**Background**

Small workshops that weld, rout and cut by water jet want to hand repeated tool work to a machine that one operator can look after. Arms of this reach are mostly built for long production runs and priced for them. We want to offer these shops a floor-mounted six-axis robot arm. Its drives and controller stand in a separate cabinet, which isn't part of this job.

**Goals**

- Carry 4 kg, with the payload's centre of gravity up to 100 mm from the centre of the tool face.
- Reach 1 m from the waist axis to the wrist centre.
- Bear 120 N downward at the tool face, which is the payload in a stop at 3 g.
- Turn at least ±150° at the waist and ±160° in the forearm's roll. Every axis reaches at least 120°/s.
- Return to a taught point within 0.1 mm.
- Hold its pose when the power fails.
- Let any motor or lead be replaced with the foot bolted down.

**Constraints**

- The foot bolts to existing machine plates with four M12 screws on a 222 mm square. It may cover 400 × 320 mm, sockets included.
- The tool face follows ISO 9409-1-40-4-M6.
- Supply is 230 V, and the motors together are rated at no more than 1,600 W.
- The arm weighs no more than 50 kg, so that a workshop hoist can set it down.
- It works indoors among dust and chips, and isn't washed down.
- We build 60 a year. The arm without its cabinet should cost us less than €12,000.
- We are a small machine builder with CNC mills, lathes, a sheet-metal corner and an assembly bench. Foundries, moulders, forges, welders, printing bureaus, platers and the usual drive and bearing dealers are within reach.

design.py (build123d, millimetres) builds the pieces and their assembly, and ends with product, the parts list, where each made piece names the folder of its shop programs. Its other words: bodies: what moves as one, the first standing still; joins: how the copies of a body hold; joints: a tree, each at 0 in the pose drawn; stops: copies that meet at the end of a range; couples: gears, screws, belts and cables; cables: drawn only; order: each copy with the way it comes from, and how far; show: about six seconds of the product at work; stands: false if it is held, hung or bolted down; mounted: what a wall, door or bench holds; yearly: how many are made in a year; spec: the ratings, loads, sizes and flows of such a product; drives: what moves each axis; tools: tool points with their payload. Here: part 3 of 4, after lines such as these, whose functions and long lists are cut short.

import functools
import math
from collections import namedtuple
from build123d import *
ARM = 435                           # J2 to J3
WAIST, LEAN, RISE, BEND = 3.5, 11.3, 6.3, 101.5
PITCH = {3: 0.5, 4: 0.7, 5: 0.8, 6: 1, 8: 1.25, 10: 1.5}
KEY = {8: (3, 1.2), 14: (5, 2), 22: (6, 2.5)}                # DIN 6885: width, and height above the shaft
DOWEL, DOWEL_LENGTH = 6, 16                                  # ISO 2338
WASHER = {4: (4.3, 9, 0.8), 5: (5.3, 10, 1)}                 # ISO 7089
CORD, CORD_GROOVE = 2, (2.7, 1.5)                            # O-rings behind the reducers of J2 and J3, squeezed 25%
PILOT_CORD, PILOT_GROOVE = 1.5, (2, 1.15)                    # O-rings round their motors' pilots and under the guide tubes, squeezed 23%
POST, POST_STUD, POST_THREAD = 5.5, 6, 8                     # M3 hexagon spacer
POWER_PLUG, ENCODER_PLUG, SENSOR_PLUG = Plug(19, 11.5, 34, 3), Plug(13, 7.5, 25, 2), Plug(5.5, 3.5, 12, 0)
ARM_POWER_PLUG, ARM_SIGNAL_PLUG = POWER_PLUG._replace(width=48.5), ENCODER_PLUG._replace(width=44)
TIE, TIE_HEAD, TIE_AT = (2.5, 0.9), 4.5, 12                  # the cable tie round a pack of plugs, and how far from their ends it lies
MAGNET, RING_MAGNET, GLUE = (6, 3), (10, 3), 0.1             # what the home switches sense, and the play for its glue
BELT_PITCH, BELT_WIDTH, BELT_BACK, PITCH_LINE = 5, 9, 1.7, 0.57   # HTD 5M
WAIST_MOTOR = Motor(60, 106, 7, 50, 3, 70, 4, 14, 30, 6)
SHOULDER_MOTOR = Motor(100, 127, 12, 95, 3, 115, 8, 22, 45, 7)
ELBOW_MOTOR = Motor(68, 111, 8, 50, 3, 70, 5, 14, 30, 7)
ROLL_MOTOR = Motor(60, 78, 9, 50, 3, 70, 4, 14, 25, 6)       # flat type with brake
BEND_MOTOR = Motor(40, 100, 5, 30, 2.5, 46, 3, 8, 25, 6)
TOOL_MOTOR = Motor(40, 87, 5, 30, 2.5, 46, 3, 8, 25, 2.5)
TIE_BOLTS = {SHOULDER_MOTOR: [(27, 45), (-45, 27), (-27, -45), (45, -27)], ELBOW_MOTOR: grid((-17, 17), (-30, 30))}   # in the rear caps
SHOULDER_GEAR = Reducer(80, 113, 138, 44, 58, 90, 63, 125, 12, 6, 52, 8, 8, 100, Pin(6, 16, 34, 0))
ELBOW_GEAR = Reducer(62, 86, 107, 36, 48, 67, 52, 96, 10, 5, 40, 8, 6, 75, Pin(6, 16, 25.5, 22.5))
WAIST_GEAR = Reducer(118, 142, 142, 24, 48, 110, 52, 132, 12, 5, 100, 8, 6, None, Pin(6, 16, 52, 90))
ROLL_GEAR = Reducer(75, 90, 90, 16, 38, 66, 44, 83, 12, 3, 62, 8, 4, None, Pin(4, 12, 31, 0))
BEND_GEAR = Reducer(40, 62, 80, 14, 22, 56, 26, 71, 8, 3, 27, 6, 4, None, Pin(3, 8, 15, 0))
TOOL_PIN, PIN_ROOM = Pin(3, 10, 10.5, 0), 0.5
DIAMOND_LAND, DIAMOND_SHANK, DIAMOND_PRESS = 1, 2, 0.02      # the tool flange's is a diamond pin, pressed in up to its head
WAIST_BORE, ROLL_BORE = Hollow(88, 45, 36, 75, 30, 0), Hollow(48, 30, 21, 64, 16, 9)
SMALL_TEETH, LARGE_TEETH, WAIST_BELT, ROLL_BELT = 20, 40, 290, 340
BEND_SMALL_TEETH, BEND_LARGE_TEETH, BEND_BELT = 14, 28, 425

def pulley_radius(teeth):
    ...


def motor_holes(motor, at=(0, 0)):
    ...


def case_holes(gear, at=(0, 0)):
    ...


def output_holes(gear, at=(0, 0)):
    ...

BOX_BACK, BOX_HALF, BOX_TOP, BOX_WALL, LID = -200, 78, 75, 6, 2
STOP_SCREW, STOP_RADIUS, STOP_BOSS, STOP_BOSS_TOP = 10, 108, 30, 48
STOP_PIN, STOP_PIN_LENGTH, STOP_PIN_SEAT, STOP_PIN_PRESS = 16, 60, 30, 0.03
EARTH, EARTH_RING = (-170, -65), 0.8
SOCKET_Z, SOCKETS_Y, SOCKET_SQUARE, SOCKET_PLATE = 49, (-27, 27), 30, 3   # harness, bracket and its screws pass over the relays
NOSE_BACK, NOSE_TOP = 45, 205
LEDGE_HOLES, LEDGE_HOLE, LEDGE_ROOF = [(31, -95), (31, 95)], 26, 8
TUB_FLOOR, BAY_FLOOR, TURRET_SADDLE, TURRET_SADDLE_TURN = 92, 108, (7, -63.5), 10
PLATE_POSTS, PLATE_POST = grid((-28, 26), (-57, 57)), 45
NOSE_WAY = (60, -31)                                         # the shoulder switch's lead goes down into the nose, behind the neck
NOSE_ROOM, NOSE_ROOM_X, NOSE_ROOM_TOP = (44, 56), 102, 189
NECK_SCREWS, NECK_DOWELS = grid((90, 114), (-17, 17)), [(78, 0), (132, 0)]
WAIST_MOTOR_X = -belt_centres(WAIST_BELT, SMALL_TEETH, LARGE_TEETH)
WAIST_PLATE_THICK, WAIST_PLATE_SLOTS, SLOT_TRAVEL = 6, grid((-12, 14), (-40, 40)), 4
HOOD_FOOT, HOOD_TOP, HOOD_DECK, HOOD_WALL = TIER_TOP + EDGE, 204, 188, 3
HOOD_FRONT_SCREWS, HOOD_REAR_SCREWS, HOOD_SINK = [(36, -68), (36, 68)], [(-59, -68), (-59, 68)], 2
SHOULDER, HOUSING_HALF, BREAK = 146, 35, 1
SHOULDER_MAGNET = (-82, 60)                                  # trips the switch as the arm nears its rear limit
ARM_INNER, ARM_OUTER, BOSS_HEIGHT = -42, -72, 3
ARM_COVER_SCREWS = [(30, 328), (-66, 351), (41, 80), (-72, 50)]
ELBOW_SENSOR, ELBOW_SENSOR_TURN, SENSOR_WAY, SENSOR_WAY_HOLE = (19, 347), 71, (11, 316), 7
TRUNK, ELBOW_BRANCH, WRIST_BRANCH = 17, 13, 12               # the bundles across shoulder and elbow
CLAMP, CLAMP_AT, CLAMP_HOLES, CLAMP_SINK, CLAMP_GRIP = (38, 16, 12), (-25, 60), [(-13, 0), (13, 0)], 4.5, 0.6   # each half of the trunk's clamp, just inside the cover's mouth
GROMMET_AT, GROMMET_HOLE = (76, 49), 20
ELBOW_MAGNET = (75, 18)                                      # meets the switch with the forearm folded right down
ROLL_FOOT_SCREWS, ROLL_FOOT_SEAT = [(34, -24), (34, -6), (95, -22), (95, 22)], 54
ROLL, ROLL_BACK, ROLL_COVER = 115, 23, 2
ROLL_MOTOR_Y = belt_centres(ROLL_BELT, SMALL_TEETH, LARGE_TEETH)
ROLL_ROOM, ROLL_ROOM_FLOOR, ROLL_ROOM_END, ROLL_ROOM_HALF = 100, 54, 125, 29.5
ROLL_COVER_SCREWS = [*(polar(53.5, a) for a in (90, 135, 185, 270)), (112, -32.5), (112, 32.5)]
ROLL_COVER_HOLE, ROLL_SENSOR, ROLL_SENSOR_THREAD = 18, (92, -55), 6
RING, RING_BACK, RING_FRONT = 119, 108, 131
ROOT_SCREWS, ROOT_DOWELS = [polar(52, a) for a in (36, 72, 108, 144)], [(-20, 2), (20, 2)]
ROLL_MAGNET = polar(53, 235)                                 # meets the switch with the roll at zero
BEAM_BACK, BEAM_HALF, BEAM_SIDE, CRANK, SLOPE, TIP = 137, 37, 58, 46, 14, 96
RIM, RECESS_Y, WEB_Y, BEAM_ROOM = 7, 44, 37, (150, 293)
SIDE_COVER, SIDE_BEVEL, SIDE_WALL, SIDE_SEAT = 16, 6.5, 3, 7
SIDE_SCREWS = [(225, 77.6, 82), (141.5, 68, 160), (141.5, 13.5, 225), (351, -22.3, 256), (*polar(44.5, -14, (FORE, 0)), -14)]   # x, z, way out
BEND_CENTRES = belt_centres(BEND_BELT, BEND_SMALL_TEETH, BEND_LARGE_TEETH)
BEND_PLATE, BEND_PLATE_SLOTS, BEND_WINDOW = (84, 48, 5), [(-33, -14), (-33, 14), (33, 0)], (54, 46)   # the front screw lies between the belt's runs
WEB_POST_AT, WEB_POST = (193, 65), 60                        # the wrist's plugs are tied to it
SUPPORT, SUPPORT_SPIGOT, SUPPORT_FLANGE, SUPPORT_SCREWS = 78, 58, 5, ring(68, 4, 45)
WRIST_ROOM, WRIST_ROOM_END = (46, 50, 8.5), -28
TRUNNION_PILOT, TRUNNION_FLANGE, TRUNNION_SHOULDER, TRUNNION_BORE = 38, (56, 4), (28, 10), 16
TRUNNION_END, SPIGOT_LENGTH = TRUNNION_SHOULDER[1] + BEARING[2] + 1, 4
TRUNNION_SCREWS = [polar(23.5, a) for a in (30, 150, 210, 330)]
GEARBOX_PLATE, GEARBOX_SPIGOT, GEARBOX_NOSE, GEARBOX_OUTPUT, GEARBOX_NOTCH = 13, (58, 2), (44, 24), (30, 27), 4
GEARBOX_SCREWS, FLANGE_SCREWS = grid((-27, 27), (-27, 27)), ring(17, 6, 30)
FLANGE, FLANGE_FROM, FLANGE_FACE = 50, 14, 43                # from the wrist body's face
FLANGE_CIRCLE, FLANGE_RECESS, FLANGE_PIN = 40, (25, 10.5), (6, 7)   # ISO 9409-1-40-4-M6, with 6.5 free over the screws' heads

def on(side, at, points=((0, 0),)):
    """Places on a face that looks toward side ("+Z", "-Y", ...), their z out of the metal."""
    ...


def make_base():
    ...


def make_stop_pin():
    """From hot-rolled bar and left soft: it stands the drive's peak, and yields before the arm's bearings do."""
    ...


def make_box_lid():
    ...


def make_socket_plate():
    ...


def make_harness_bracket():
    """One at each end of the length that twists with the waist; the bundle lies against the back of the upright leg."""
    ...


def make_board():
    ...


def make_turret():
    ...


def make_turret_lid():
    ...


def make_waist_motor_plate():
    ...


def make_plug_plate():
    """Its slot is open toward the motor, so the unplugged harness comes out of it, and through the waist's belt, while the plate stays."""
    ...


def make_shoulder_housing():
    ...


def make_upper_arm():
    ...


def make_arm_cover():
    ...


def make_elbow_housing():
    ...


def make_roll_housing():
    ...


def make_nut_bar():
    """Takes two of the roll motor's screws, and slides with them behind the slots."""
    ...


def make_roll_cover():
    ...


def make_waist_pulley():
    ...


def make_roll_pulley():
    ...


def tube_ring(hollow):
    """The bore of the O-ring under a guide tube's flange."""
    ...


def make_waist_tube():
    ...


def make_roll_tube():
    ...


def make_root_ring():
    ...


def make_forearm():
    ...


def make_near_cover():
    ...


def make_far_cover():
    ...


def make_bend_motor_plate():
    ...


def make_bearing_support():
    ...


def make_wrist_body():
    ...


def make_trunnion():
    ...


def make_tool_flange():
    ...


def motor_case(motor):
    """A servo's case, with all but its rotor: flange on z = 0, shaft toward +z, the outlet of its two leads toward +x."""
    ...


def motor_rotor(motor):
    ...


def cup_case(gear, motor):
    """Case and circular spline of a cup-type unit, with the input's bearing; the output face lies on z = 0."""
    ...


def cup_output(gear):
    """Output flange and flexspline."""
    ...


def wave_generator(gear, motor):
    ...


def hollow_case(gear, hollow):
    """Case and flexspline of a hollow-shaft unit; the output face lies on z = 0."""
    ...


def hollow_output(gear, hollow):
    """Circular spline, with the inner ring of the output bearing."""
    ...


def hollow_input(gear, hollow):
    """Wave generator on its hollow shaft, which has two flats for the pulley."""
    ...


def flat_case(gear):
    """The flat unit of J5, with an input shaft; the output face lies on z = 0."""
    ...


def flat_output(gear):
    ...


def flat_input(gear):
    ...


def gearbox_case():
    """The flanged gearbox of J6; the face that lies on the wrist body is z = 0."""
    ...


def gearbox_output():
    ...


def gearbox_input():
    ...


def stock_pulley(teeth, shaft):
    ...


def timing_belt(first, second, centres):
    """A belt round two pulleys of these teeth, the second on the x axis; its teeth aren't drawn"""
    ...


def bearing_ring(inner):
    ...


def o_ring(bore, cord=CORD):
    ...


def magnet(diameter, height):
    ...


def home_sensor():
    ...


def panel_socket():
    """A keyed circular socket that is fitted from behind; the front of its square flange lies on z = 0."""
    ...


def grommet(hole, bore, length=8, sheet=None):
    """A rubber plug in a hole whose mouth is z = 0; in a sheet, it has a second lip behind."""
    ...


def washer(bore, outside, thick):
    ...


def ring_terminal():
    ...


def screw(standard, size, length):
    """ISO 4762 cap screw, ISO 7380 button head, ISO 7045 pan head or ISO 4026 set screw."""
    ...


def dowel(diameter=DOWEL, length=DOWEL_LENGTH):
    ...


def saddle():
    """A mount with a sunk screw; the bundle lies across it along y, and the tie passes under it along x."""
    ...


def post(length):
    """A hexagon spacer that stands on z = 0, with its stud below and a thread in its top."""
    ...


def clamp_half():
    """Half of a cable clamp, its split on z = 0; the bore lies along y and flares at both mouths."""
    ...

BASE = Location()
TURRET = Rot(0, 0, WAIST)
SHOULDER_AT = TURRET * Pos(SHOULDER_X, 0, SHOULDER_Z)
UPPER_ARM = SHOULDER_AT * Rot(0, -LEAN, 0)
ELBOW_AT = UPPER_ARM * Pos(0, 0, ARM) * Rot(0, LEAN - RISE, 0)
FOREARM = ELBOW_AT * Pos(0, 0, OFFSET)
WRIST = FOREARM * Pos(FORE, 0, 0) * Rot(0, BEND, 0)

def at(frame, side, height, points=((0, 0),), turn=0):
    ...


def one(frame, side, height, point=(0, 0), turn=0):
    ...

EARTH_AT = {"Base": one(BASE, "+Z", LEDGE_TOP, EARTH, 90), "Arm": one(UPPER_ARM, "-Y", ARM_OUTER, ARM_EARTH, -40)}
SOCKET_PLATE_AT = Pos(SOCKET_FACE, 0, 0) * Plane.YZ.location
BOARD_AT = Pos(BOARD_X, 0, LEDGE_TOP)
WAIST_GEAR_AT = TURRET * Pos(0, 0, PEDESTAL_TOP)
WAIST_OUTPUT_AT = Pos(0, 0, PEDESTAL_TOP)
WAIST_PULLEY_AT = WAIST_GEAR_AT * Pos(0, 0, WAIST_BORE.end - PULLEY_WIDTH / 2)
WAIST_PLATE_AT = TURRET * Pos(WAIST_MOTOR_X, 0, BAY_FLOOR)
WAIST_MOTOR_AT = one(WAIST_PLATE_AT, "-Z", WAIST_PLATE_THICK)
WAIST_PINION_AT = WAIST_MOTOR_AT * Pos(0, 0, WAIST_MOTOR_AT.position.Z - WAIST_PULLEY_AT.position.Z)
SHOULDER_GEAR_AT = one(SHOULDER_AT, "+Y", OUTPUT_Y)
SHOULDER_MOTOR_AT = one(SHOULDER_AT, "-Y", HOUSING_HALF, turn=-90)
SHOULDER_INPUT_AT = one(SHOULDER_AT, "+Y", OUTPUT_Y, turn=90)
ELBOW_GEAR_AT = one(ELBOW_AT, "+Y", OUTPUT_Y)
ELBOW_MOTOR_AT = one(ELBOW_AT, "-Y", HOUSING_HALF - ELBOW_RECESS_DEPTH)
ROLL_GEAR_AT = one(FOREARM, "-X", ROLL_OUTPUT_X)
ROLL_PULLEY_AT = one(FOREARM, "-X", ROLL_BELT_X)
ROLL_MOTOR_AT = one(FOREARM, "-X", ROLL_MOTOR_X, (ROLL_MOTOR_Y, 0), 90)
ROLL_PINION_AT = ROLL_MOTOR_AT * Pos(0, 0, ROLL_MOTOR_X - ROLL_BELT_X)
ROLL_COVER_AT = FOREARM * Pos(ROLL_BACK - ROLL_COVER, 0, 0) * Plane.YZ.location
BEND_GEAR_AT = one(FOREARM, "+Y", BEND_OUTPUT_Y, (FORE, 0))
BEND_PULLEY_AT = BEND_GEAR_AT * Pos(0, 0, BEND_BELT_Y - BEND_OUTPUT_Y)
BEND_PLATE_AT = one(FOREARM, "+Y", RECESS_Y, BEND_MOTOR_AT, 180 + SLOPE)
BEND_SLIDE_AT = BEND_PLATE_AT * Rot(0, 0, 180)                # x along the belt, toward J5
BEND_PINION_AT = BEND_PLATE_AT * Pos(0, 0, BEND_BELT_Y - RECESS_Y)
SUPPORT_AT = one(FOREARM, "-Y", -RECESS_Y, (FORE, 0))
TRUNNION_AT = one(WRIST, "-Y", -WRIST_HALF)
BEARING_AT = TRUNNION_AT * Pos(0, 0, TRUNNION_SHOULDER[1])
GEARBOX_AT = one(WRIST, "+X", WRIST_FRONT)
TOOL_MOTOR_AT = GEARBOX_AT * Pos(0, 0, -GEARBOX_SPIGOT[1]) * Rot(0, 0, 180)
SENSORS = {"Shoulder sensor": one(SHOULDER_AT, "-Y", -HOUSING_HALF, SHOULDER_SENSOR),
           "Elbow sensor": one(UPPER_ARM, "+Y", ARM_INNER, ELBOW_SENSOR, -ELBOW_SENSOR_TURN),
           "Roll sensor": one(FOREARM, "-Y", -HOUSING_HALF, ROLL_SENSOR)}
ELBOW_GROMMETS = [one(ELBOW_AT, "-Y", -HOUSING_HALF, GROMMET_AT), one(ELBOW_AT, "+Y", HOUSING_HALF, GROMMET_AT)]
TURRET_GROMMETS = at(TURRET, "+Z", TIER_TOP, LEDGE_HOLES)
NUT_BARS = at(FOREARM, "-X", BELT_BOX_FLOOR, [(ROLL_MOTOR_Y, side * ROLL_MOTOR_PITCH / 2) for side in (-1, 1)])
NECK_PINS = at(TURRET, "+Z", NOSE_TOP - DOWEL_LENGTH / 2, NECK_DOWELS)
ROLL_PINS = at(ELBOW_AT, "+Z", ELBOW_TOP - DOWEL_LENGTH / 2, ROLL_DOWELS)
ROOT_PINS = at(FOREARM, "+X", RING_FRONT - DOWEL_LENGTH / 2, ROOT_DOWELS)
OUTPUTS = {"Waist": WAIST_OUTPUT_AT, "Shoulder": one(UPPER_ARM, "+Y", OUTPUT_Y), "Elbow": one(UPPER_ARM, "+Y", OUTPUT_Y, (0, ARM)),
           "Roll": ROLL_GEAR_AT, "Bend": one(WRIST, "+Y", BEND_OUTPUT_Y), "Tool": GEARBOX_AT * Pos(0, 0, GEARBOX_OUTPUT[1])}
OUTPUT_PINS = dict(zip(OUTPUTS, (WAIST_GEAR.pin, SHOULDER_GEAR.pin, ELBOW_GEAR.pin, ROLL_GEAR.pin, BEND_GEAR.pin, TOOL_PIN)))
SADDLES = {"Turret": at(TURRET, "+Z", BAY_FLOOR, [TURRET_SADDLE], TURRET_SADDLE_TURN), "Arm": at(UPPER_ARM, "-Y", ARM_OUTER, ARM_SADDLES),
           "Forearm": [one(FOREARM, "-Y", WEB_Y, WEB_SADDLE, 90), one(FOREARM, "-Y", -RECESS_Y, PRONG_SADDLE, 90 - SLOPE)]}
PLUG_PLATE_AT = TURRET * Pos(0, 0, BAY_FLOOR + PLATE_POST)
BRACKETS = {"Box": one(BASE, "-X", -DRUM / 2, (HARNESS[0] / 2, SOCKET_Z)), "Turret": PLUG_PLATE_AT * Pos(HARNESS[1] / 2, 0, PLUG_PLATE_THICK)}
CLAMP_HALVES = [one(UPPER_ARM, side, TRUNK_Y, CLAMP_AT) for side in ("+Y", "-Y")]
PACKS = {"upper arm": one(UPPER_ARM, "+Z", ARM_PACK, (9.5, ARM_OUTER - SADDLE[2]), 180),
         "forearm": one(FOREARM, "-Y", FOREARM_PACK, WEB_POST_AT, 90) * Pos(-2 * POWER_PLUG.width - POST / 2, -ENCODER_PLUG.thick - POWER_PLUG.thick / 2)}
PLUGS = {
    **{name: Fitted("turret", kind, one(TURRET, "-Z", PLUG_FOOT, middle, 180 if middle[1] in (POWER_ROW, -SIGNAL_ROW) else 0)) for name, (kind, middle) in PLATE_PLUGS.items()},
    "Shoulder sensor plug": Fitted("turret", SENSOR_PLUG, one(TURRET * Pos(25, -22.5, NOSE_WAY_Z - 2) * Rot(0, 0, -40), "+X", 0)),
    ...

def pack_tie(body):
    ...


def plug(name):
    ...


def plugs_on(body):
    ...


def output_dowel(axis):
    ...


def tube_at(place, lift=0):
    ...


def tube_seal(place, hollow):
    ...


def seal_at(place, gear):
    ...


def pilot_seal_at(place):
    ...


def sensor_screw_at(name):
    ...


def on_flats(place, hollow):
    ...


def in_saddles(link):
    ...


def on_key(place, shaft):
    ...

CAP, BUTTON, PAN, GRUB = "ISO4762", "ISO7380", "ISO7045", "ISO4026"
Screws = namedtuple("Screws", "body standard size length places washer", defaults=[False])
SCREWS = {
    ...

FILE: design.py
    "Waist motor screw": Screws("turret", CAP, 4, 12, at(WAIST_MOTOR_AT, "-Z", -WAIST_MOTOR.flange, motor_holes(WAIST_MOTOR))),
    "Waist plate screw": Screws("turret", CAP, 5, 14, at(WAIST_PLATE_AT, "+Z", WAIST_PLATE_THICK, WAIST_PLATE_SLOTS), washer=True),
    "Turret lid front screw": Screws("turret", CAP, 4, 50, at(TURRET, "+Z", HOOD_TOP - HOOD_SINK, HOOD_FRONT_SCREWS)),
    "Turret lid rear screw": Screws("turret", CAP, 4, 35, at(TURRET, "+Z", HOOD_DECK - HOOD_SINK, HOOD_REAR_SCREWS)),
    "Neck screw": Screws("turret", CAP, 10, 35, at(TURRET, "-Z", NOSE_ROOM_TOP, NECK_SCREWS)),
    "Shoulder case screw": Screws("turret", CAP, 6, 35, at(SHOULDER_GEAR_AT, "-Z", SHOULDER_GEAR.front, case_holes(SHOULDER_GEAR))),
    "Shoulder motor screw": Screws("turret", CAP, 8, 25, at(SHOULDER_MOTOR_AT, "-Z", -SHOULDER_MOTOR.flange, motor_holes(SHOULDER_MOTOR))),
    "Shoulder tie bolt": Screws("turret", PAN, 4, 12, at(SHOULDER_MOTOR_AT, "-Z", -SHOULDER_MOTOR.length, TIE_BOLTS[SHOULDER_MOTOR])),
    "Shoulder sensor screw": Screws("turret", PAN, 3, 10, sensor_screw_at("Shoulder sensor")),
    "Shoulder hub screw": Screws("upper arm", CAP, 8, 35, at(UPPER_ARM, "-Y", ARM_OUTER - BOSS_HEIGHT + 9, output_holes(SHOULDER_GEAR))),
    "Elbow hub screw": Screws("upper arm", CAP, 6, 35, at(UPPER_ARM, "-Y", ARM_OUTER - BOSS_HEIGHT + 7, output_holes(ELBOW_GEAR, (0, ARM)))),
    "Arm cover screw": Screws("upper arm", CAP, 4, 30, at(UPPER_ARM, "+Y", ARM_INNER - 5.5, ARM_COVER_SCREWS)),
    "Arm saddle screw": Screws("upper arm", PAN, 3, 30, in_saddles("Arm")),
    "Trunk clamp screw": Screws("upper arm", CAP, 4, 30, at(CLAMP_HALVES[1], "+Z", CLAMP[2] - CLAMP_SINK, CLAMP_HOLES)),
    "Arm earth screw": Screws("upper arm", PAN, 4, 30, at(EARTH_AT["Arm"], "+Z", 2 * EARTH_RING)),
    "Elbow sensor screw": Screws("upper arm", PAN, 3, 10, sensor_screw_at("Elbow sensor")),
    "Elbow case screw": Screws("elbow", CAP, 5, 25, at(ELBOW_GEAR_AT, "-Z", ELBOW_GEAR.front, case_holes(ELBOW_GEAR))),
    "Elbow motor screw": Screws("elbow", CAP, 5, 16, at(ELBOW_MOTOR_AT, "-Z", -ELBOW_MOTOR.flange, motor_holes(ELBOW_MOTOR))),
    "Elbow tie bolt": Screws("elbow", PAN, 4, 12, at(ELBOW_MOTOR_AT, "-Z", -ELBOW_MOTOR.length, TIE_BOLTS[ELBOW_MOTOR])),
    "Roll foot screw": Screws("elbow", CAP, 6, 25, at(ELBOW_AT, "-Z", ROLL_FOOT_SEAT, ROLL_FOOT_SCREWS)),
    "Roll case screw": Screws("elbow", CAP, 3, 16, at(FOREARM, "-X", ROLL_ROOM_FLOOR, case_holes(ROLL_GEAR))),
    "Roll motor screw": Screws("elbow", CAP, 4, 20, at(ROLL_MOTOR_AT, "-Z", -ROLL_MOTOR.flange, motor_holes(ROLL_MOTOR))),
    "Roll cover screw": Screws("elbow", CAP, 3, 8, at(FOREARM, "-X", ROLL_BACK - ROLL_COVER, ROLL_COVER_SCREWS)),
    "Roll sensor screw": Screws("elbow", PAN, 3, 8, sensor_screw_at("Roll sensor")),
    "Roll pulley screw": Screws("roll input", GRUB, 4, 6, on_flats(ROLL_PULLEY_AT, ROLL_BORE)),
    "Roll pinion screw": Screws("roll rotor", GRUB, 3, 3, on_key(ROLL_PINION_AT, ROLL_MOTOR.shaft)),
    "Roll output screw": Screws("forearm", CAP, 4, 30, at(FOREARM, "+X", RING_FRONT - 9, output_holes(ROLL_GEAR))),
    "Root screw": Screws("forearm", CAP, 6, 25, at(FOREARM, "-X", RING_BACK + 8, ROOT_SCREWS)),
    "Bend case screw": Screws("forearm", CAP, 3, 16, at(BEND_GEAR_AT, "+Z", BEND_GEAR.back, case_holes(BEND_GEAR))),
    "Bend motor screw": Screws("forearm", CAP, 3, 10, at(BEND_PLATE_AT, "-Z", -BEND_MOTOR.flange, motor_holes(BEND_MOTOR))),
    "Bend plate screw": Screws("forearm", CAP, 4, 12, at(BEND_SLIDE_AT, "+Z", BEND_PLATE[2], BEND_PLATE_SLOTS), washer=True),
    "Support screw": Screws("forearm", CAP, 4, 12, at(SUPPORT_AT, "+Z", SUPPORT_FLANGE, SUPPORT_SCREWS)),
    "Forearm saddle screw": Screws("forearm", PAN, 3, 6, in_saddles("Forearm")),
    "Near cover screw": Screws("forearm", CAP, 3, 12, at(FOREARM, "-Y", -BEAM_SIDE - SIDE_SEAT, SIDE_SCREWS)),
    "Far cover screw": Screws("forearm", CAP, 3, 12, at(FOREARM, "+Y", BEAM_SIDE + SIDE_SEAT, SIDE_SCREWS)),
    "Bend pulley screw": Screws("bend input", GRUB, 3, 3, on_key(BEND_PULLEY_AT, BEND_MOTOR.shaft)),
    "Bend pinion screw": Screws("bend rotor", GRUB, 3, 3, on_key(BEND_PINION_AT, BEND_MOTOR.shaft)),
    "Bend output screw": Screws("wrist", BUTTON, 4, 16, at(WRIST, "-Y", WRIST_ROOM[0] / 2, output_holes(BEND_GEAR))),
    "Trunnion screw": Screws("wrist", CAP, 3, 10, at(TRUNNION_AT, "+Z", TRUNNION_FLANGE[1], TRUNNION_SCREWS)),
    "Tool motor screw": Screws("wrist", CAP, 3, 12, at(TOOL_MOTOR_AT, "-Z", -TOOL_MOTOR.flange, motor_holes(TOOL_MOTOR))),
    "Gearbox screw": Screws("wrist", CAP, 4, 16, at(GEARBOX_AT, "+Z", GEARBOX_PLATE - GEARBOX_NOTCH, GEARBOX_SCREWS)),

    "Flange screw": Screws("flange", CAP, 4, 12, at(GEARBOX_AT, "+Z", FLANGE_FACE - FLANGE_RECESS[1], FLANGE_SCREWS)),
}


def screws(name):
    group = SCREWS[name]
    lift = Pos(0, 0, WASHER[group.size][2] if group.washer else 0)
    return [place * lift * screw(group.standard, group.size, group.length) for place in group.places]


def washers(name):
    shape = washer(*WASHER[SCREWS[name].size])
    return [place * shape for place in SCREWS[name].places]


if __name__ == "__main__":
    sensor, socket, pin, bush = home_sensor(), panel_socket(), dowel(), grommet(GROMMET_HOLE, 16)
    pinion, small_magnet, bar = stock_pulley(SMALL_TEETH, ROLL_MOTOR.shaft), magnet(*MAGNET), make_nut_bar()
    serrated, lug, mount = washer(4.3, 8, EARTH_RING), ring_terminal(), saddle()
    angle, jaw, pillar = make_harness_bracket(), clamp_half(), post(PLATE_POST)
    assembly = Compound(children=[
        BASE * make_base(),  # Base-1
        Pos(STOP_RADIUS, 0, STOP_BOSS_TOP - STOP_PIN_SEAT) * make_stop_pin(),  # Stop pin-1
        Pos(0, 0, BOX_TOP) * make_box_lid(),  # Box lid-1
        SOCKET_PLATE_AT * make_socket_plate(),  # Socket plate-1
        one(BASE, "-X", BOX_BACK, (SOCKETS_Y[0], SOCKET_Z)) * socket,  # Power socket-1
        one(BASE, "-X", BOX_BACK, (SOCKETS_Y[1], SOCKET_Z)) * socket,  # Signal socket-1
        BOARD_AT * make_board(),  # Board-1
        EARTH_AT["Base"] * serrated,  # Base earth washer-1
        EARTH_AT["Base"] * Pos(0, 0, EARTH_RING) * lug,  # Base earth lug-1
        tube_at(WAIST_OUTPUT_AT) * make_waist_tube(),  # Waist tube-1
        tube_seal(WAIST_OUTPUT_AT, WAIST_BORE),  # Waist tube seal-1
        WAIST_OUTPUT_AT * hollow_output(WAIST_GEAR, WAIST_BORE),  # Waist reducer output-1
        WAIST_GEAR_AT * hollow_case(WAIST_GEAR, WAIST_BORE),  # Waist reducer case-1
        WAIST_GEAR_AT * hollow_input(WAIST_GEAR, WAIST_BORE),  # Waist reducer input-1
        WAIST_PULLEY_AT * make_waist_pulley(),  # Waist pulley-1
        WAIST_PULLEY_AT * Rot(0, 0, 180) * timing_belt(LARGE_TEETH, SMALL_TEETH, -WAIST_MOTOR_X),  # Waist belt-1
        WAIST_PINION_AT * pinion,  # Waist pinion-1
        WAIST_MOTOR_AT * motor_case(WAIST_MOTOR),  # Waist motor-1
        WAIST_MOTOR_AT * motor_rotor(WAIST_MOTOR),  # Waist rotor-1
        WAIST_PLATE_AT * make_waist_motor_plate(),  # Waist motor plate-1
        *washers("Waist plate screw"),  # Waist plate washer
        TURRET * make_turret(),  # Turret-1
        TURRET * make_turret_lid(),  # Turret lid-1
        TURRET_GROMMETS[0] * grommet(LEDGE_HOLE, TRUNK),  # Turret grommet-1
        TURRET_GROMMETS[1] * grommet(LEDGE_HOLE, 12),  # Lead grommet-1
        one(TURRET, "+Z", NOSE_TOP, NOSE_WAY) * grommet(SENSOR_WAY_HOLE, 3),  # Nose grommet-1
        *[place * pin for place in NECK_PINS],  # Neck dowel
        SHOULDER_AT * make_shoulder_housing(),  # Shoulder housing-1
        SHOULDER_GEAR_AT * cup_case(SHOULDER_GEAR, SHOULDER_MOTOR),  # Shoulder reducer case-1
        OUTPUTS["Shoulder"] * cup_output(SHOULDER_GEAR),  # Shoulder reducer output-1
        SHOULDER_INPUT_AT * wave_generator(SHOULDER_GEAR, SHOULDER_MOTOR),  # Shoulder reducer input-1
        seal_at(SHOULDER_GEAR_AT, SHOULDER_GEAR) * o_ring(SHOULDER_GEAR.seal),  # Shoulder seal-1
        SHOULDER_MOTOR_AT * motor_case(SHOULDER_MOTOR),  # Shoulder motor-1
        SHOULDER_MOTOR_AT * motor_rotor(SHOULDER_MOTOR),  # Shoulder rotor-1
        pilot_seal_at(SHOULDER_MOTOR_AT) * o_ring(SHOULDER_MOTOR.pilot, PILOT_CORD),  # Shoulder motor seal-1
        SENSORS["Shoulder sensor"] * sensor,  # Shoulder sensor-1
        UPPER_ARM * make_upper_arm(),  # Upper arm-1
        UPPER_ARM * make_arm_cover(),  # Arm cover-1
        one(UPPER_ARM, "-Y", ARM_INNER, SHOULDER_MAGNET) * small_magnet,  # Shoulder magnet-1
        EARTH_AT["Arm"] * serrated,  # Arm earth washer-1
        EARTH_AT["Arm"] * Pos(0, 0, EARTH_RING) * lug,  # Arm earth lug-1
        SENSORS["Elbow sensor"] * sensor,  # Elbow sensor-1
        one(UPPER_ARM, "-Y", ARM_OUTER, SENSOR_WAY) * grommet(SENSOR_WAY_HOLE, 3.5),  # Sensor grommet-1
        ELBOW_AT * make_elbow_housing(),  # Elbow housing-1
        ELBOW_GEAR_AT * cup_case(ELBOW_GEAR, ELBOW_MOTOR),  # Elbow reducer case-1
        OUTPUTS["Elbow"] * cup_output(ELBOW_GEAR),  # Elbow reducer output-1
        ELBOW_GEAR_AT * wave_generator(ELBOW_GEAR, ELBOW_MOTOR),  # Elbow reducer input-1
        seal_at(ELBOW_GEAR_AT, ELBOW_GEAR) * o_ring(ELBOW_GEAR.seal),  # Elbow seal-1
        ELBOW_MOTOR_AT * motor_case(ELBOW_MOTOR),  # Elbow motor-1
        ELBOW_MOTOR_AT * motor_rotor(ELBOW_MOTOR),  # Elbow rotor-1
        pilot_seal_at(ELBOW_MOTOR_AT) * o_ring(ELBOW_MOTOR.pilot, PILOT_CORD),  # Elbow motor seal-1
        one(ELBOW_AT, "+Y", -HOUSING_HALF, ELBOW_MAGNET) * small_magnet,  # Elbow magnet-1
        *[place * bush for place in ELBOW_GROMMETS],  # Elbow grommet
        *[place * pin for place in ROLL_PINS],  # Roll dowel
        FOREARM * make_roll_housing(),  # Roll housing-1
        ROLL_COVER_AT * make_roll_cover(),  # Roll cover-1
        one(FOREARM, "-X", ROLL_BACK - ROLL_COVER) * grommet(ROLL_COVER_HOLE, 13, sheet=ROLL_COVER),  # Roll grommet-1
        SENSORS["Roll sensor"] * sensor,  # Roll sensor-1
        ROLL_GEAR_AT * hollow_case(ROLL_GEAR, ROLL_BORE),  # Roll reducer case-1
        ROLL_GEAR_AT * hollow_output(ROLL_GEAR, ROLL_BORE),  # Roll reducer output-1
        ROLL_GEAR_AT * hollow_input(ROLL_GEAR, ROLL_BORE),  # Roll reducer input-1
        tube_at(ROLL_GEAR_AT) * make_roll_tube(),  # Roll tube-1
        tube_seal(ROLL_GEAR_AT, ROLL_BORE),  # Roll tube seal-1
        ROLL_PULLEY_AT * make_roll_pulley(),  # Roll pulley-1
        ROLL_PULLEY_AT * timing_belt(LARGE_TEETH, SMALL_TEETH, ROLL_MOTOR_Y),  # Roll belt-1
        ROLL_PINION_AT * pinion,  # Roll pinion-1
        ROLL_MOTOR_AT * motor_case(ROLL_MOTOR),  # Roll motor-1
        ROLL_MOTOR_AT * motor_rotor(ROLL_MOTOR),  # Roll rotor-1
        *[place * bar for place in NUT_BARS],  # Nut bar
        FOREARM * make_root_ring(),  # Root ring-1
        one(FOREARM, "+X", RING_BACK, ROLL_MAGNET) * magnet(*RING_MAGNET),  # Roll magnet-1
        *[place * pin for place in ROOT_PINS],  # Root dowel
        FOREARM * make_forearm(),  # Forearm-1
        FOREARM * make_near_cover(),  # Near cover-1
        FOREARM * make_far_cover(),  # Far cover-1
        BEND_SLIDE_AT * make_bend_motor_plate(),  # Bend motor plate-1
        *washers("Bend plate screw"),  # Bend plate washer
        BEND_PLATE_AT * motor_case(BEND_MOTOR),  # Bend motor-1
        BEND_PLATE_AT * motor_rotor(BEND_MOTOR),  # Bend rotor-1
        BEND_PINION_AT * stock_pulley(BEND_SMALL_TEETH, BEND_MOTOR.shaft),  # Bend pinion-1
        BEND_PINION_AT * Rot(0, 0, 180) * timing_belt(BEND_SMALL_TEETH, BEND_LARGE_TEETH, BEND_CENTRES),  # Bend belt-1
        BEND_PULLEY_AT * stock_pulley(BEND_LARGE_TEETH, BEND_MOTOR.shaft),  # Bend pulley-1
        BEND_GEAR_AT * flat_case(BEND_GEAR),  # Bend reducer case-1
        OUTPUTS["Bend"] * flat_output(BEND_GEAR),  # Bend reducer output-1
        BEND_GEAR_AT * flat_input(BEND_GEAR),  # Bend reducer input-1
        SUPPORT_AT * make_bearing_support(),  # Bearing support-1
        BEARING_AT * bearing_ring(inner=False),  # Bearing outer ring-1
        BEARING_AT * bearing_ring(inner=True),  # Bearing inner ring-1
        TRUNNION_AT * make_trunnion(),  # Trunnion-1
        TRUNNION_AT * Pos(0, 0, TRUNNION_END) * grommet(TRUNNION_BORE, 10, TRUNNION_END + SPIGOT_LENGTH),  # Trunnion grommet-1
        WRIST * make_wrist_body(),  # Wrist body-1
        TOOL_MOTOR_AT * motor_case(TOOL_MOTOR),  # Tool motor-1
        TOOL_MOTOR_AT * motor_rotor(TOOL_MOTOR),  # Tool rotor-1
        GEARBOX_AT * gearbox_case(),  # Tool gearbox case-1
        GEARBOX_AT * gearbox_output(),  # Tool gearbox output-1
        GEARBOX_AT * Rot(0, 0, 180) * gearbox_input(),  # Tool gearbox input-1
        GEARBOX_AT * make_tool_flange(),  # Tool flange-1
        output_dowel("Waist"),  # Waist output dowel-1
        output_dowel("Shoulder"),  # Shoulder output dowel-1
        output_dowel("Elbow"),  # Elbow output dowel-1
        output_dowel("Roll"),  # Roll output dowel-1
        output_dowel("Bend"),  # Bend output dowel-1
        output_dowel("Tool"),  # Tool output dowel-1
        BRACKETS["Box"] * angle,  # Box bracket-1
        BRACKETS["Turret"] * angle,  # Turret bracket-1
        PLUG_PLATE_AT * make_plug_plate(),  # Plug plate-1
        *[place * pillar for place in at(TURRET, "+Z", BAY_FLOOR, PLATE_POSTS)],  # Plate post
        one(FOREARM, "-Y", WEB_Y, WEB_POST_AT) * post(WEB_POST),  # Web post-1
        *[place * jaw for place in CLAMP_HALVES],  # Trunk clamp
        plug("Waist plug"),  # Waist plug-1
        plug("Waist encoder plug"),  # Waist encoder plug-1
        plug("Shoulder plug"),  # Shoulder plug-1
        plug("Shoulder encoder plug"),  # Shoulder encoder plug-1
        plug("Arm power plug"),  # Arm power plug-1
        plug("Arm signal plug"),  # Arm signal plug-1
        plug("Shoulder sensor plug"),  # Shoulder sensor plug-1
        plug("Elbow plug"),  # Elbow plug-1
        plug("Elbow encoder plug"),  # Elbow encoder plug-1
        plug("Elbow sensor plug"),  # Elbow sensor plug-1
        plug("Roll plug"),  # Roll plug-1
        plug("Roll encoder plug"),  # Roll encoder plug-1
        plug("Roll sensor plug"),  # Roll sensor plug-1
        plug("Bend plug"),  # Bend plug-1
        plug("Bend encoder plug"),  # Bend encoder plug-1
        plug("Tool plug"),  # Tool plug-1
        plug("Tool encoder plug"),  # Tool encoder plug-1
        pack_tie("upper arm"),  # Arm plug tie-1
        pack_tie("forearm"),  # Forearm plug tie-1
        *[place * mount for place in SADDLES["Turret"]],  # Turret saddle
        *[place * mount for place in SADDLES["Arm"]],  # Arm saddle
        *[place * mount for place in SADDLES["Forearm"]],  # Forearm saddle
        *screws("Box bracket screw"),  # Box bracket screw
        *screws("Turret bracket screw"),  # Turret bracket screw
        *screws("Plug plate screw"),  # Plug plate screw
        *screws("Trunk clamp screw"),  # Trunk clamp screw
        *screws("Turret saddle screw"),  # Turret saddle screw
        *screws("Arm saddle screw"),  # Arm saddle screw
        *screws("Forearm saddle screw"),  # Forearm saddle screw
        *screws("Stop screw"),  # Stop screw
        *screws("Board screw"),  # Board screw
        *screws("Base earth screw"),  # Base earth screw
        *screws("Socket screw"),  # Socket screw
        *screws("Socket plate screw"),  # Socket plate screw
        *screws("Box lid screw"),  # Box lid screw
        *screws("Waist output screw"),  # Waist output screw
        *screws("Waist case screw"),  # Waist case screw
        *screws("Waist pulley screw"),  # Waist pulley screw
        *screws("Waist pinion screw"),  # Waist pinion screw
        *screws("Waist motor screw"),  # Waist motor screw
        *screws("Waist plate screw"),  # Waist plate screw
        *screws("Turret lid front screw"),  # Turret lid front screw
        *screws("Turret lid rear screw"),  # Turret lid rear screw
        *screws("Neck screw"),  # Neck screw
        *screws("Shoulder case screw"),  # Shoulder case screw
        *screws("Shoulder motor screw"),  # Shoulder motor screw
        *screws("Shoulder tie bolt"),  # Shoulder tie bolt
        *screws("Shoulder sensor screw"),  # Shoulder sensor screw
        *screws("Shoulder hub screw"),  # Shoulder hub screw
        *screws("Elbow hub screw"),  # Elbow hub screw
        *screws("Arm cover screw"),  # Arm cover screw
        *screws("Arm earth screw"),  # Arm earth screw
        *screws("Elbow sensor screw"),  # Elbow sensor screw
        *screws("Elbow case screw"),  # Elbow case screw
        *screws("Elbow motor screw"),  # Elbow motor screw
        *screws("Elbow tie bolt"),  # Elbow tie bolt
        *screws("Roll foot screw"),  # Roll foot screw
        *screws("Roll case screw"),  # Roll case screw
        *screws("Roll motor screw"),  # Roll motor screw
        *screws("Roll cover screw"),  # Roll cover screw
        *screws("Roll sensor screw"),  # Roll sensor screw
        *screws("Roll pulley screw"),  # Roll pulley screw
        *screws("Roll pinion screw"),  # Roll pinion screw
        *screws("Roll output screw"),  # Roll output screw
        *screws("Root screw"),  # Root screw
        *screws("Bend case screw"),  # Bend case screw
        *screws("Bend motor screw"),  # Bend motor screw
        *screws("Bend plate screw"),  # Bend plate screw
        *screws("Support screw"),  # Support screw
        *screws("Near cover screw"),  # Near cover screw
        *screws("Far cover screw"),  # Far cover screw
        *screws("Bend pulley screw"),  # Bend pulley screw
        *screws("Bend pinion screw"),  # Bend pinion screw
        *screws("Bend output screw"),  # Bend output screw
        *screws("Trunnion screw"),  # Trunnion screw
        *screws("Tool motor screw"),  # Tool motor screw
        *screws("Gearbox screw"),  # Gearbox screw
        *screws("Flange screw"),  # Flange screw
    ])


# ================================================================ the product
RED, BLACK, EARTH_WIRE = "#a80f2d anodised aluminium", "black plastic", "#7da023 plastic"
ALLOY, SHEET = "aluminium 6061-T6", "aluminium 5052-H32"     # the links' and covers' outer edges are broken 0.3 on the mill, before anodising


def made(name, material=ALLOY, finish=RED):
    return {name: {"folder": name.lower().replace(" ", "_"), "material": material, "finish": finish}}


def bought(what, finish, grams, threads=(), material="steel C45"):
    return {"bought": what, "finish": finish, "grams": grams, "material": material, **({"threads": list(threads)} if threads else {})}


def female(places, size, depth):
    return [{"male": False, "d": size, "pitch": PITCH[size], "from": point(place), "to": point(place, (0, 0, -depth))} for place in places]


def point(frame, local=(0, 0, 0)):
    return [round(v, 4) for v in (frame * Pos(*local)).position]


def way(frame, local=(0, 0, 1)):
    return [round(v, 6) for v in (frame * Pos(*local)).position - frame.position]


def servo(axis, what, motor, grams, leads="two flying leads"):
    threads = female(on("-Z", -motor.length, TIE_BOLTS.get(motor, [])), 4, 14)
    what += f" multi-turn absolute encoder, shaft seal, PTC thermal protector in the winding, {leads}"
    return {f"{axis} motor": bought(what, "#1c1c1e paint", round(0.75 * grams), threads, ALLOY), f"{axis} rotor": bought(what, "steel", round(0.25 * grams))}


def reducer(name, what, grams, output, case=(), alloy=False):
    """grams: of case, output and input."""
    shell = bought(what, "aluminium", grams[0], case, ALLOY) if alloy else bought(what, "steel", grams[0], case)
    return {f"{name} case": shell, f"{name} output": bought(what, "steel", grams[1], output), f"{name} input": bought(what, "steel", grams[2])}


def output_threads(gear, depth):
    return female(on("-Z", 0, output_holes(gear)), gear.out_screw, depth)


def stock_wheel(teeth, shaft, grams):
    radius = pulley_radius(teeth)
    return bought(f"timing pulley HTD 5M, {teeth} teeth, keyed bore {shaft}", "aluminium", grams, female(on("+X", radius), 3, radius - shaft / 2 - KEY[shaft][1]), ALLOY)


def belt(length, grams):
    return bought(f"timing belt HTD {length}-5M-{BELT_WIDTH}", "black rubber", grams, material="rubber CR")


def seal(bore, cord):
    return {"bought": f"ORING {bore}x{cord}", "material": "rubber NBR", "finish": "black rubber"}


def rubber_grommet(hole, bore):
    return bought(f"slit cable grommet for a {hole} mm hole, bore {bore}", "black rubber", 2, material="rubber NBR")


def washer_of(screw_name):
    return screw_name.replace("screw", "washer")


def spacer(length, grams):
    stud = {"male": True, "d": 3, "pitch": PITCH[3], "from": [0, 0, 0], "to": [0, 0, -POST_STUD]}
    return bought(f"hexagon spacer M3 x {length}, male and female", "aluminium", grams, [stud, *female(on("+Z", length), 3, POST_THREAD)], ALLOY)


def crimp_plug(poles, pitch, rating, grams):
    return bought(f"crimp plug and socket, keyed, {poles} shrouded poles at {pitch} mm, {rating}", BLACK, grams, material="PA6 V0")


PLUG_KINDS = {POWER_PLUG: crimp_plug("2 x 4", 4.2, "600 V 13 A", 7), ARM_POWER_PLUG: crimp_plug("2 x 11", 4.2, "600 V 13 A", 18),
              ENCODER_PLUG: crimp_plug("2 x 4", 3, "50 V 3 A", 3), ARM_SIGNAL_PLUG: crimp_plug("2 x 20", 2, "50 V 3 A", 8), SENSOR_PLUG: crimp_plug(3, 1.25, "50 V 1 A", 0.3)}
PIECES = {
    **{k: v for name in ("Base", "Turret", "Turret lid", "Shoulder housing", "Upper arm", "Arm cover", "Elbow housing", "Roll housing", "Root ring",
                         "Forearm", "Near cover", "Far cover", "Wrist body") for k, v in made(name).items()},
    **made("Box lid", SHEET), **made("Socket plate", SHEET), **made("Roll cover", SHEET), **made("Nut bar", SHEET, "aluminium"),
    **made("Plug plate", SHEET, "aluminium"), **{f"{link} bracket": {"folder": "harness_bracket", "material": SHEET, "finish": "aluminium"} for link in BRACKETS},
    **{k: v for name in ("Waist motor plate", "Bend motor plate", "Waist pulley", "Roll pulley", "Bearing support", "Trunnion") for k, v in made(name, finish="aluminium").items()},
    **made("Waist tube", "acetal (POM)", "white plastic"), **made("Roll tube", "acetal (POM)", "white plastic"),
    **made("Tool flange", "stainless steel 303", "stainless steel"), **made("Stop pin", "mild steel S235", "blackened steel"), **made("Board", "FR4", "green plastic"),
    **servo("Waist", "AC servo motor 230 V 200 W 0.64 N m with 24 V brake,", WAIST_MOTOR, 1200),
    **servo("Shoulder", "AC servo motor 230 V 750 W 2.4 N m with 24 V brake,", SHOULDER_MOTOR, 3300),
    **servo("Elbow", "AC servo motor 230 V 400 W 1.27 N m with 24 V brake,", ELBOW_MOTOR, 1500),
    **servo("Roll", "AC servo motor 230 V 100 W 0.32 N m, flat type, with 24 V brake,", ROLL_MOTOR, 900),
    **servo("Bend", "AC servo motor 230 V 100 W 0.32 N m with 24 V brake,", BEND_MOTOR, 600),
    **servo("Tool", "AC servo motor 230 V 50 W 0.16 N m with 24 V brake,", TOOL_MOTOR, 480, "two flying leads of loose ETFE cores in braid, without sheath"),
    **reducer("Waist reducer", "strain wave reducer size 32, 80:1, hollow shaft, light case, with crossed roller bearing", (1150, 1050, 440), output_threads(WAIST_GEAR, 16)),
    **reducer("Shoulder reducer", "strain wave reducer size 32, 100:1, cup unit, light case, with crossed roller bearing", (1250, 680, 270), output_threads(SHOULDER_GEAR, 18)),
    **reducer("Elbow reducer", "strain wave reducer size 25, 100:1, cup unit, light case, with crossed roller bearing", (620, 350, 130), output_threads(ELBOW_GEAR, 14)),
    **reducer("Roll reducer", "strain wave reducer size 20, 50:1, hollow shaft, light case, with crossed roller bearing", (500, 380, 220), output_threads(ROLL_GEAR, 12),
              female(on("+Z", ROLL_GEAR.back, case_holes(ROLL_GEAR)), ROLL_GEAR.screw, 12)),
    **reducer("Bend reducer", "strain wave reducer size 17, 50:1, flat unit with input shaft and crossed roller bearing", (330, 140, 50), output_threads(BEND_GEAR, 11)),
    **reducer("Tool gearbox", "strain wave gearbox size 14, 80:1, square flange, with output bearing", (270, 65, 45), female(on("+Z", GEARBOX_OUTPUT[1], FLANGE_SCREWS), 4, 9),
              female(on("-Z", -GEARBOX_SPIGOT[1], motor_holes(TOOL_MOTOR)), TOOL_MOTOR.screw, 9), alloy=True),
    "Waist pinion": stock_wheel(SMALL_TEETH, WAIST_MOTOR.shaft, 22), "Roll pinion": stock_wheel(SMALL_TEETH, ROLL_MOTOR.shaft, 22),
    "Bend pinion": stock_wheel(BEND_SMALL_TEETH, BEND_MOTOR.shaft, 11), "Bend pulley": stock_wheel(BEND_LARGE_TEETH, BEND_MOTOR.shaft, 48),
    "Waist belt": belt(WAIST_BELT, 11), "Roll belt": belt(ROLL_BELT, 13), "Bend belt": belt(BEND_BELT, 16),
    "Shoulder seal": seal(SHOULDER_GEAR.seal, CORD), "Shoulder motor seal": seal(SHOULDER_MOTOR.pilot, PILOT_CORD),
    "Elbow seal": seal(ELBOW_GEAR.seal, CORD), "Elbow motor seal": seal(ELBOW_MOTOR.pilot, PILOT_CORD),
    "Waist tube seal": seal(tube_ring(WAIST_BORE), PILOT_CORD), "Roll tube seal": seal(tube_ring(ROLL_BORE), PILOT_CORD),
    "Bearing inner ring": {"bought": "BEARING 6805"}, "Bearing outer ring": {"bought": "BEARING 6805"},
    **{name: bought("magnetic proximity sensor, flat, PNP, 24 V 10 mA, 1.5 mT", BLACK, 8, material="PBT-GF30") for name in SENSORS},
    **{f"{axis} magnet": {"bought": f"MAGNET {size[0]}x{size[1]}"} for axis, size in (("Shoulder", MAGNET), ("Elbow", MAGNET), ("Roll", RING_MAGNET))},
    "Power socket": bought("circular flange socket, keyed, 26 pins, 400 V 5 A", "#2a2a2c paint", 70, material="zinc"),
    "Signal socket": bought("circular flange socket, keyed, 41 pins, 50 V 3 A", "#2a2a2c paint", 70, material="zinc"),
    "Turret grommet": rubber_grommet(LEDGE_HOLE, TRUNK), "Lead grommet": rubber_grommet(LEDGE_HOLE, 12), "Elbow grommet": rubber_grommet(GROMMET_HOLE, 16),
    "Roll grommet": rubber_grommet(ROLL_COVER_HOLE, 13), "Trunnion grommet": rubber_grommet(TRUNNION_BORE, 10), "Sensor grommet": rubber_grommet(SENSOR_WAY_HOLE, 3.5),
    "Nose grommet": rubber_grommet(SENSOR_WAY_HOLE, 3), "Plate post": spacer(PLATE_POST, 3), "Web post": spacer(WEB_POST, 4),
    "Trunk clamp": bought(f"cable clamp of two like halves, for {TRUNK} mm, with flared mouths", BLACK, 5, material="PA6-GF30"),
    **{name: PLUG_KINDS[fitted.kind] for name, fitted in PLUGS.items()},
    **{f"{link} plug tie": bought(f"cable tie {TIE[0]} x 200", "white plastic", 0.5, material="PA6") for link in ("Arm", "Forearm")},
    **{f"{link} saddle": bought("cable tie saddle for an M3 screw", "white plastic", 0.5, material="PA6") for link in SADDLES},
    **{f"{axis} output dowel": {"bought": f"ISO2338 {pin.d}x{pin.length}"} for axis, pin in OUTPUT_PINS.items() if pin is not TOOL_PIN},
    "Tool output dowel": bought(f"diamond locating pin {TOOL_PIN.d} x {TOOL_PIN.length}, hardened, head g6, press shank {DIAMOND_SHANK}", "steel", 0.3, material="tool steel O1"),
    **{f"{name} earth washer": bought("serrated lock washer DIN 6798 A, for M4", "zinc steel", 0.2, material="spring steel") for name in EARTH_AT},
    **{f"{name} earth lug": bought("ring terminal DIN 46234, 4-2.5, tinned", "zinc steel", 0.9, material="copper") for name in EARTH_AT},
    **{washer_of(name): {"bought": f"ISO7089 M{group.size}"} for name, group in SCREWS.items() if group.washer},
    **{f"{name} dowel": {"bought": f"ISO2338 {DOWEL}x{DOWEL_LENGTH}"} for name in ("Neck", "Roll", "Root")},
    **{name: {"bought": f"{s.standard} M{s.size}x{s.length}", "finish": "zinc steel" if s.standard in (PAN, BUTTON) else "blackened steel"} for name, s in SCREWS.items()},
}

MEMBERS = {
    "base": ["Base", "Box lid", "Socket plate", "Power socket", "Signal socket", "Board", "Base earth washer", "Base earth lug", "Waist tube", "Waist reducer output",
             "Waist tube seal", "Waist output dowel", "Box bracket", "Stop pin"],
    "turret": ["Turret", "Turret lid", "Turret grommet", "Lead grommet", "Waist reducer case", "Waist belt", "Waist motor", "Waist motor plate", "Waist plate washer", "Neck dowel",
               "Shoulder housing", "Shoulder reducer case", "Shoulder seal", "Shoulder motor", "Shoulder motor seal", "Shoulder sensor", "Turret saddle",
               "Nose grommet", "Plug plate", "Plate post", "Turret bracket", *plugs_on("turret")],
    "upper arm": ["Upper arm", "Arm cover", "Shoulder reducer output", "Elbow reducer output", "Shoulder magnet", "Elbow sensor", "Arm earth washer", "Arm earth lug",
                  "Shoulder output dowel", "Elbow output dowel", "Sensor grommet", "Arm saddle", "Trunk clamp", "Arm plug tie", *plugs_on("upper arm")],
    "elbow": ["Elbow housing", "Elbow reducer case", "Elbow seal", "Elbow motor", "Elbow motor seal", "Elbow magnet", "Elbow grommet", "Roll dowel", "Roll housing", "Roll cover",
              "Roll grommet", "Roll sensor", "Roll reducer case", "Roll belt", "Roll motor", "Nut bar"],
    "forearm": ["Forearm", "Root ring", "Roll magnet", "Root dowel", "Roll reducer output", "Roll tube", "Near cover", "Far cover", "Bend motor plate", "Bend plate washer", "Bend motor",
                "Bend belt", "Bend reducer case", "Bearing support", "Bearing outer ring", "Roll tube seal", "Roll output dowel", "Forearm saddle", "Web post", "Forearm plug tie", *plugs_on("forearm")],
    "wrist": ["Wrist body", "Bend reducer output", "Trunnion", "Trunnion grommet", "Bearing inner ring", "Tool motor", "Tool gearbox case", "Bend output dowel"],
    "flange": ["Tool flange", "Tool gearbox output", "Tool output dowel"],
    **{f"{axis.lower()} input": [f"{axis} reducer input", f"{axis} pulley"] for axis in ("Waist", "Roll", "Bend")},
    **{f"{axis.lower()} rotor": [f"{axis} rotor", f"{axis} pinion"] for axis in ("Waist", "Roll", "Bend")},
    "shoulder rotor": ["Shoulder rotor", "Shoulder reducer input"], "elbow rotor": ["Elbow rotor", "Elbow reducer input"], "tool rotor": ["Tool rotor", "Tool gearbox input"],
}
COUNT = {"Neck dowel": len(NECK_PINS), "Roll dowel": len(ROLL_PINS), "Root dowel": len(ROOT_PINS), "Nut bar": len(NUT_BARS), "Elbow grommet": len(ELBOW_GROMMETS),
         "Plate post": len(PLATE_POSTS), "Trunk clamp": len(CLAMP_HALVES), **{f"{link} saddle": len(places) for link, places in SADDLES.items()},
         **{key: len(group.places) for name, group in SCREWS.items() for key in (name, washer_of(name))}}


def copies(*names):
    return [f"{name}-{k + 1}" for name in names for k in range(COUNT.get(name, 1))]


def hinge(name, on_body, moves, frame, axis=(0, 0, 1), travel=None, drawn=0):
    """travel is counted from the home pose, and drawn is where the joint stands."""
    return {"name": name, "type": "hinge", "on": on_body, "moves": moves, "at": point(frame), "axis": way(frame, axis),
            **({"range": [round(end - drawn, 1) for end in travel]} if travel else {})}


X, Y, Z = (1, 0, 0), (0, 1, 0), (0, 0, 1)
# The ranges are the controller's, and the waist has a hard stop behind each end. Folding back, the elbow stops while the wrist's leads
# still have room between roll cover and upper arm; with it folded right down the controller keeps the tool clear of the shoulder
JOINTS = [
    hinge("waist", "base", "turret", WAIST_GEAR_AT * Pos(0, 0, WAIST_GEAR.front), Z, (-170, 170), WAIST),
    hinge("shoulder", "turret", "upper arm", SHOULDER_AT * Pos(0, -HOUSING_HALF, 0), Y, (-95, 120), -LEAN),
    hinge("elbow", "upper arm", "elbow", ELBOW_AT * Pos(0, -HOUSING_HALF, 0), Y, (-135, 88), LEAN - RISE),
    hinge("roll", "elbow", "forearm", ROLL_GEAR_AT, (0, 0, -1), (-180, 180)),
    hinge("bend", "forearm", "wrist", WRIST, Y, (-130, 130), BEND),
    hinge("tool", "wrist", "flange", GEARBOX_AT, Z, (-360, 360)),
    hinge("waist input", "turret", "waist input", WAIST_PULLEY_AT), hinge("waist rotor", "turret", "waist rotor", WAIST_MOTOR_AT, (0, 0, -1)),
    hinge("shoulder rotor", "turret", "shoulder rotor", SHOULDER_MOTOR_AT, (0, 0, -1)), hinge("elbow rotor", "elbow", "elbow rotor", ELBOW_MOTOR_AT, (0, 0, -1)),
    hinge("roll input", "elbow", "roll input", ROLL_PULLEY_AT, (0, 0, -1)), hinge("roll rotor", "elbow", "roll rotor", ROLL_MOTOR_AT, (0, 0, -1)),
    hinge("bend input", "forearm", "bend input", BEND_PULLEY_AT), hinge("bend rotor", "forearm", "bend rotor", BEND_PLATE_AT),
    hinge("tool rotor", "wrist", "tool rotor", TOOL_MOTOR_AT),
]


def geared(follows, drive, ratio, unit):
    return {"follows": follows, "drive": drive, "ratio": ratio, "between": [f"{unit} input-1", f"{unit} output-1"], "unit": True}


def belted(axis):
    return {"follows": f"{axis.lower()} rotor", "drive": f"{axis.lower()} input", "between": [f"{axis} pinion-1", f"{axis} pulley-1"], "belt": f"{axis} belt-1"}


def drive(axis, rated, peak, speed, brake=True):
    return {"joint": axis.lower(), "by": [f"{axis} motor-1", f"{axis} rotor-1"], "rated": rated, "peak": peak, "speed": speed, "brake": brake}


def put(names, frame=BASE, local=Z, travel=60):
    return {"put": [n for name in names for n in ([name] if name[0] == "@" else copies(name))], "from": way(frame, local), "travel": travel}

def fasten(*names):
    """One step for each set of screws, and one for each screw of a set that doesn't lie parallel."""
    steps = []
    for name in names:
        group = SCREWS[name]
        ways = [way(place) for place in group.places]
        sets = [(copies(name), ways[0])] if ways[0] == ways[-1] else [([copy], w) for copy, w in zip(copies(name), ways)]
        steps += [{"put": copies(washer_of(name)), "from": ways[0], "travel": 10}] if group.washer else []
        steps += [{"put": members, "from": w, "travel": group.length + 5} for members, w in sets]
    return steps


def unit(name):
    return [f"{name} {part}" for part in ("case", "output", "input")]


def motor_unit(axis):
    return [f"{axis} motor", f"{axis} rotor"]


def first(*names):
    return {"put": copies(*names)}


def dowelled(axis):
    return put([f"{axis} output dowel"], OUTPUTS[axis], DOWN, 15)


def saddled(link, travel):
    return [put([f"{link} saddle"], SADDLES[link][0], Z, travel), *fasten(f"{link} saddle screw")]


def belt_on(axis):
    # an endless belt is hung on the flanged pinion, slipped over the large pulley with the motor slid in, and drawn tight by the motor's slots
    return {"put": copies(f"{axis} belt"), "in_place": "wound"}


def motor_with_pinion(axis, place):
    return [first(*motor_unit(axis)), put([f"{axis} pinion"], place, Z, 30), *fasten(f"{axis} pinion screw")]


def reducer_with_pulley(axis, place):
    return [first(*unit(f"{axis} reducer")), put([f"{axis} pulley"], place, Z, 30), *fasten(f"{axis} pulley screw"), dowelled(axis)]


def each_its_way(name, places):
    return [{"put": [copy], "from": way(place), "travel": 15} for copy, place in zip(copies(name), places)]


def earthing(name, travel):
    return [put([f"{name} earth washer"], EARTH_AT[name], Z, travel), put([f"{name} earth lug"], EARTH_AT[name], Z, travel), *fasten(f"{name} earth screw")]


DOWN, BACK, NEAR = (0, 0, -1), (-1, 0, 0), (0, -1, 0)
ORDER = [
    # the base is wired while it lies open, the bracket's screws going in by the sockets' window; the harness stands up through the guide tube as the turret goes on
    first("Base"), put(["Stop pin"], travel=85), put(["Board"], travel=90), *fasten("Board screw"), *earthing("Base", 70), put(["Box bracket"], travel=45), *fasten("Box bracket screw"),
    {"group": "sockets", "steps": [first("Socket plate"), put(["Power socket", "Signal socket"], BASE, X, 25), *fasten("Socket screw")]},
    put(["@sockets"], BASE, BACK, 30), *fasten("Socket plate screw"), put(["Waist tube seal"], travel=75), put(["Waist tube"], travel=90),
    {"group": "waist reducer", "steps": reducer_with_pulley("Waist", WAIST_GEAR_AT)},
    {"group": "turret", "steps": [
        first("Turret"), *fasten("Stop screw"), *saddled("Turret", 100), put(["Neck dowel"], travel=20), put(["Shoulder housing"], travel=30), *fasten("Neck screw"),
        put(["@waist reducer"], TURRET, DOWN, 50), *fasten("Waist case screw")]},
    put(["@turret"], travel=100), *fasten("Waist output screw"),
    # the waist's belt goes down with its motor, between the pinion's flanges, and slides over the large pulley, which has none and lies in view
    {"group": "waist motor", "steps": [*motor_with_pinion("Waist", WAIST_MOTOR_AT), put(["Waist motor plate"], TURRET, DOWN, 40), *fasten("Waist motor screw"), belt_on("Waist")]},
    put(["@waist motor"], travel=130), *fasten("Waist plate screw"),
    {"group": "shoulder reducer", "steps": [first(*unit("Shoulder reducer")), put(["Shoulder seal"], SHOULDER_GEAR_AT, Z, 20), dowelled("Shoulder")]},
    put(["@shoulder reducer"], TURRET, NEAR, 80), *fasten("Shoulder case screw"),
    put(["Shoulder motor seal"], TURRET, Y, 10), put(motor_unit("Shoulder"), TURRET, Y, 60), *fasten("Shoulder motor screw", "Shoulder tie bolt"),
    put(["Shoulder sensor"], TURRET, NEAR, 20), *fasten("Shoulder sensor screw"),
    {"group": "upper arm", "steps": [first("Upper arm"), put(["Elbow sensor", "Shoulder magnet"], TURRET, Y, 20), *fasten("Elbow sensor screw"), *saddled("Arm", 15)]},
    put(["@upper arm"], TURRET, NEAR, 30), *fasten("Shoulder hub screw"),
    {"group": "elbow reducer", "steps": [first(*unit("Elbow reducer")), put(["Elbow seal"], ELBOW_GEAR_AT, Z, 20), dowelled("Elbow")]},
    {"group": "elbow", "steps": [
        first("Elbow housing"), put(["Roll dowel"], ELBOW_AT, Z, 20), put(["Roll housing"], ELBOW_AT, Z, 20), *fasten("Roll foot screw"),
        put(["@elbow reducer"], TURRET, NEAR, 70), *fasten("Elbow case screw"),
        put(["Roll sensor", "Elbow magnet"], TURRET, NEAR, 30), *fasten("Roll sensor screw")]},
    put(["@elbow"], TURRET, Y, 40), *fasten("Elbow hub screw"),
    put(["Elbow motor seal"], TURRET, Y, 10), put(motor_unit("Elbow"), TURRET, Y, 50), *fasten("Elbow motor screw", "Elbow tie bolt"),
    {"group": "roll motor", "steps": motor_with_pinion("Roll", ROLL_MOTOR_AT)},
    put(["@roll motor"], FOREARM, X, 80), put(["Nut bar"], FOREARM, BACK, 35), *fasten("Roll motor screw"),
    {"group": "forearm", "steps": [
        *reducer_with_pulley("Roll", ROLL_GEAR_AT), put(["Roll tube"], FOREARM, X, 90), put(["Roll tube seal"], FOREARM, X, 10), put(["Root ring"], FOREARM, X, 30), *fasten("Roll output screw"),
        put(["Roll magnet"], FOREARM, BACK, 10), put(["Root dowel"], FOREARM, X, 20), put(["Forearm"], FOREARM, X, 30), *fasten("Root screw")]},
    put(["@forearm"], FOREARM, X, 100), *fasten("Roll case screw"), belt_on("Roll"),
    *saddled("Forearm", 110), put(["Web post"], TURRET, NEAR, 110), {"group": "bend reducer", "steps": [first(*unit("Bend reducer")), dowelled("Bend")]},
    put(["Wrist body"], FOREARM, X, 120), put(["@bend reducer"], TURRET, Y, 50), *fasten("Bend case screw", "Bend output screw"),
    # the tool motor's leads go ahead of it and out through the trunnion's seat; the trunnion is slid on over their bare contacts
    {"group": "tool drive", "steps": [first(*unit("Tool gearbox")), put(motor_unit("Tool"), GEARBOX_AT, DOWN, 40), *fasten("Tool motor screw")]},
    put(["@tool drive"], GEARBOX_AT, Z, 110), *fasten("Gearbox screw"),
    # the flange lies face down on the anvil while its pin is pressed in, lands square to the radius, so no force goes through the gearbox's bearing
    {"group": "tool flange", "steps": [first("Tool flange"), put(["Tool output dowel"], GEARBOX_AT, DOWN, 25)]},
    put(["@tool flange"], GEARBOX_AT, Z, 30), *fasten("Flange screw"),
    {"group": "trunnion", "steps": [first("Trunnion"), put(["Bearing inner ring", "Bearing outer ring"], TURRET, NEAR, 15)]},
    put(["@trunnion"], TURRET, NEAR, 50), *fasten("Trunnion screw"), put(["Bearing support"], TURRET, NEAR, 30), *fasten("Support screw"),
    {"group": "bend motor", "steps": [*motor_with_pinion("Bend", BEND_PLATE_AT), put(["Bend motor plate"], BEND_PLATE_AT, Z, 40), *fasten("Bend motor screw")]},
    put(["Bend pulley"], TURRET, Y, 30), *fasten("Bend pulley screw"), put(["@bend motor"], TURRET, Y, 130), belt_on("Bend"), *fasten("Bend plate screw"),
    # the leads come with their contacts crimped on; these pass every bore one lead after another, and then click into their housings
    put(["Roll cover"], FOREARM, BACK, 20), *fasten("Roll cover screw"), *earthing("Arm", 15),
    *({"put": [half], "from": way(TURRET, NEAR), "travel": 30} for half in copies("Trunk clamp")), *fasten("Trunk clamp screw"),
    put(["Plate post"], travel=105), put(["Plug plate"], travel=60), put(["Plug plate screw"], travel=60), put(["Turret bracket"], travel=55), *fasten("Turret bracket screw"),
    put(plugs_on("turret"), travel=70), *(put([name], TURRET, NEAR, 70) for body in PACKS for name in plugs_on(body)),
    {"put": copies("Arm plug tie", "Forearm plug tie"), "in_place": "tied"},
    # the slit grommets go round the leads, and the covers close
    put(["Turret grommet", "Lead grommet", "Nose grommet"], travel=15), *each_its_way("Elbow grommet", ELBOW_GROMMETS), put(["Roll grommet"], FOREARM, BACK, 15),
    put(["Sensor grommet", "Trunnion grommet"], TURRET, NEAR, 25), put(["Box lid"], BASE, BACK, 110), *fasten("Box lid screw"),
    put(["Turret lid"], travel=65), *fasten("Turret lid front screw", "Turret lid rear screw"), put(["Arm cover"], TURRET, NEAR, 30), *fasten("Arm cover screw"),
    put(["Far cover"], TURRET, Y, 30), *fasten("Far cover screw"), put(["Near cover"], TURRET, NEAR, 30), *fasten("Near cover screw"),
]

# ================================================================ harness
FRAMES = {"base": BASE, "turret": TURRET, "upper arm": UPPER_ARM, "elbow": ELBOW_AT, "forearm": FOREARM, "wrist": WRIST}
# A lead's diameter, its place behind the base's socket, its lane up the waist, the height of its arch under the turret's lid,
# its place along the plug there, and its lanes in the trunk to the arm and in its branch from there
Lead = namedtuple("Lead", "d pin waist arch pole trunk branch", defaults=[0, None, None])
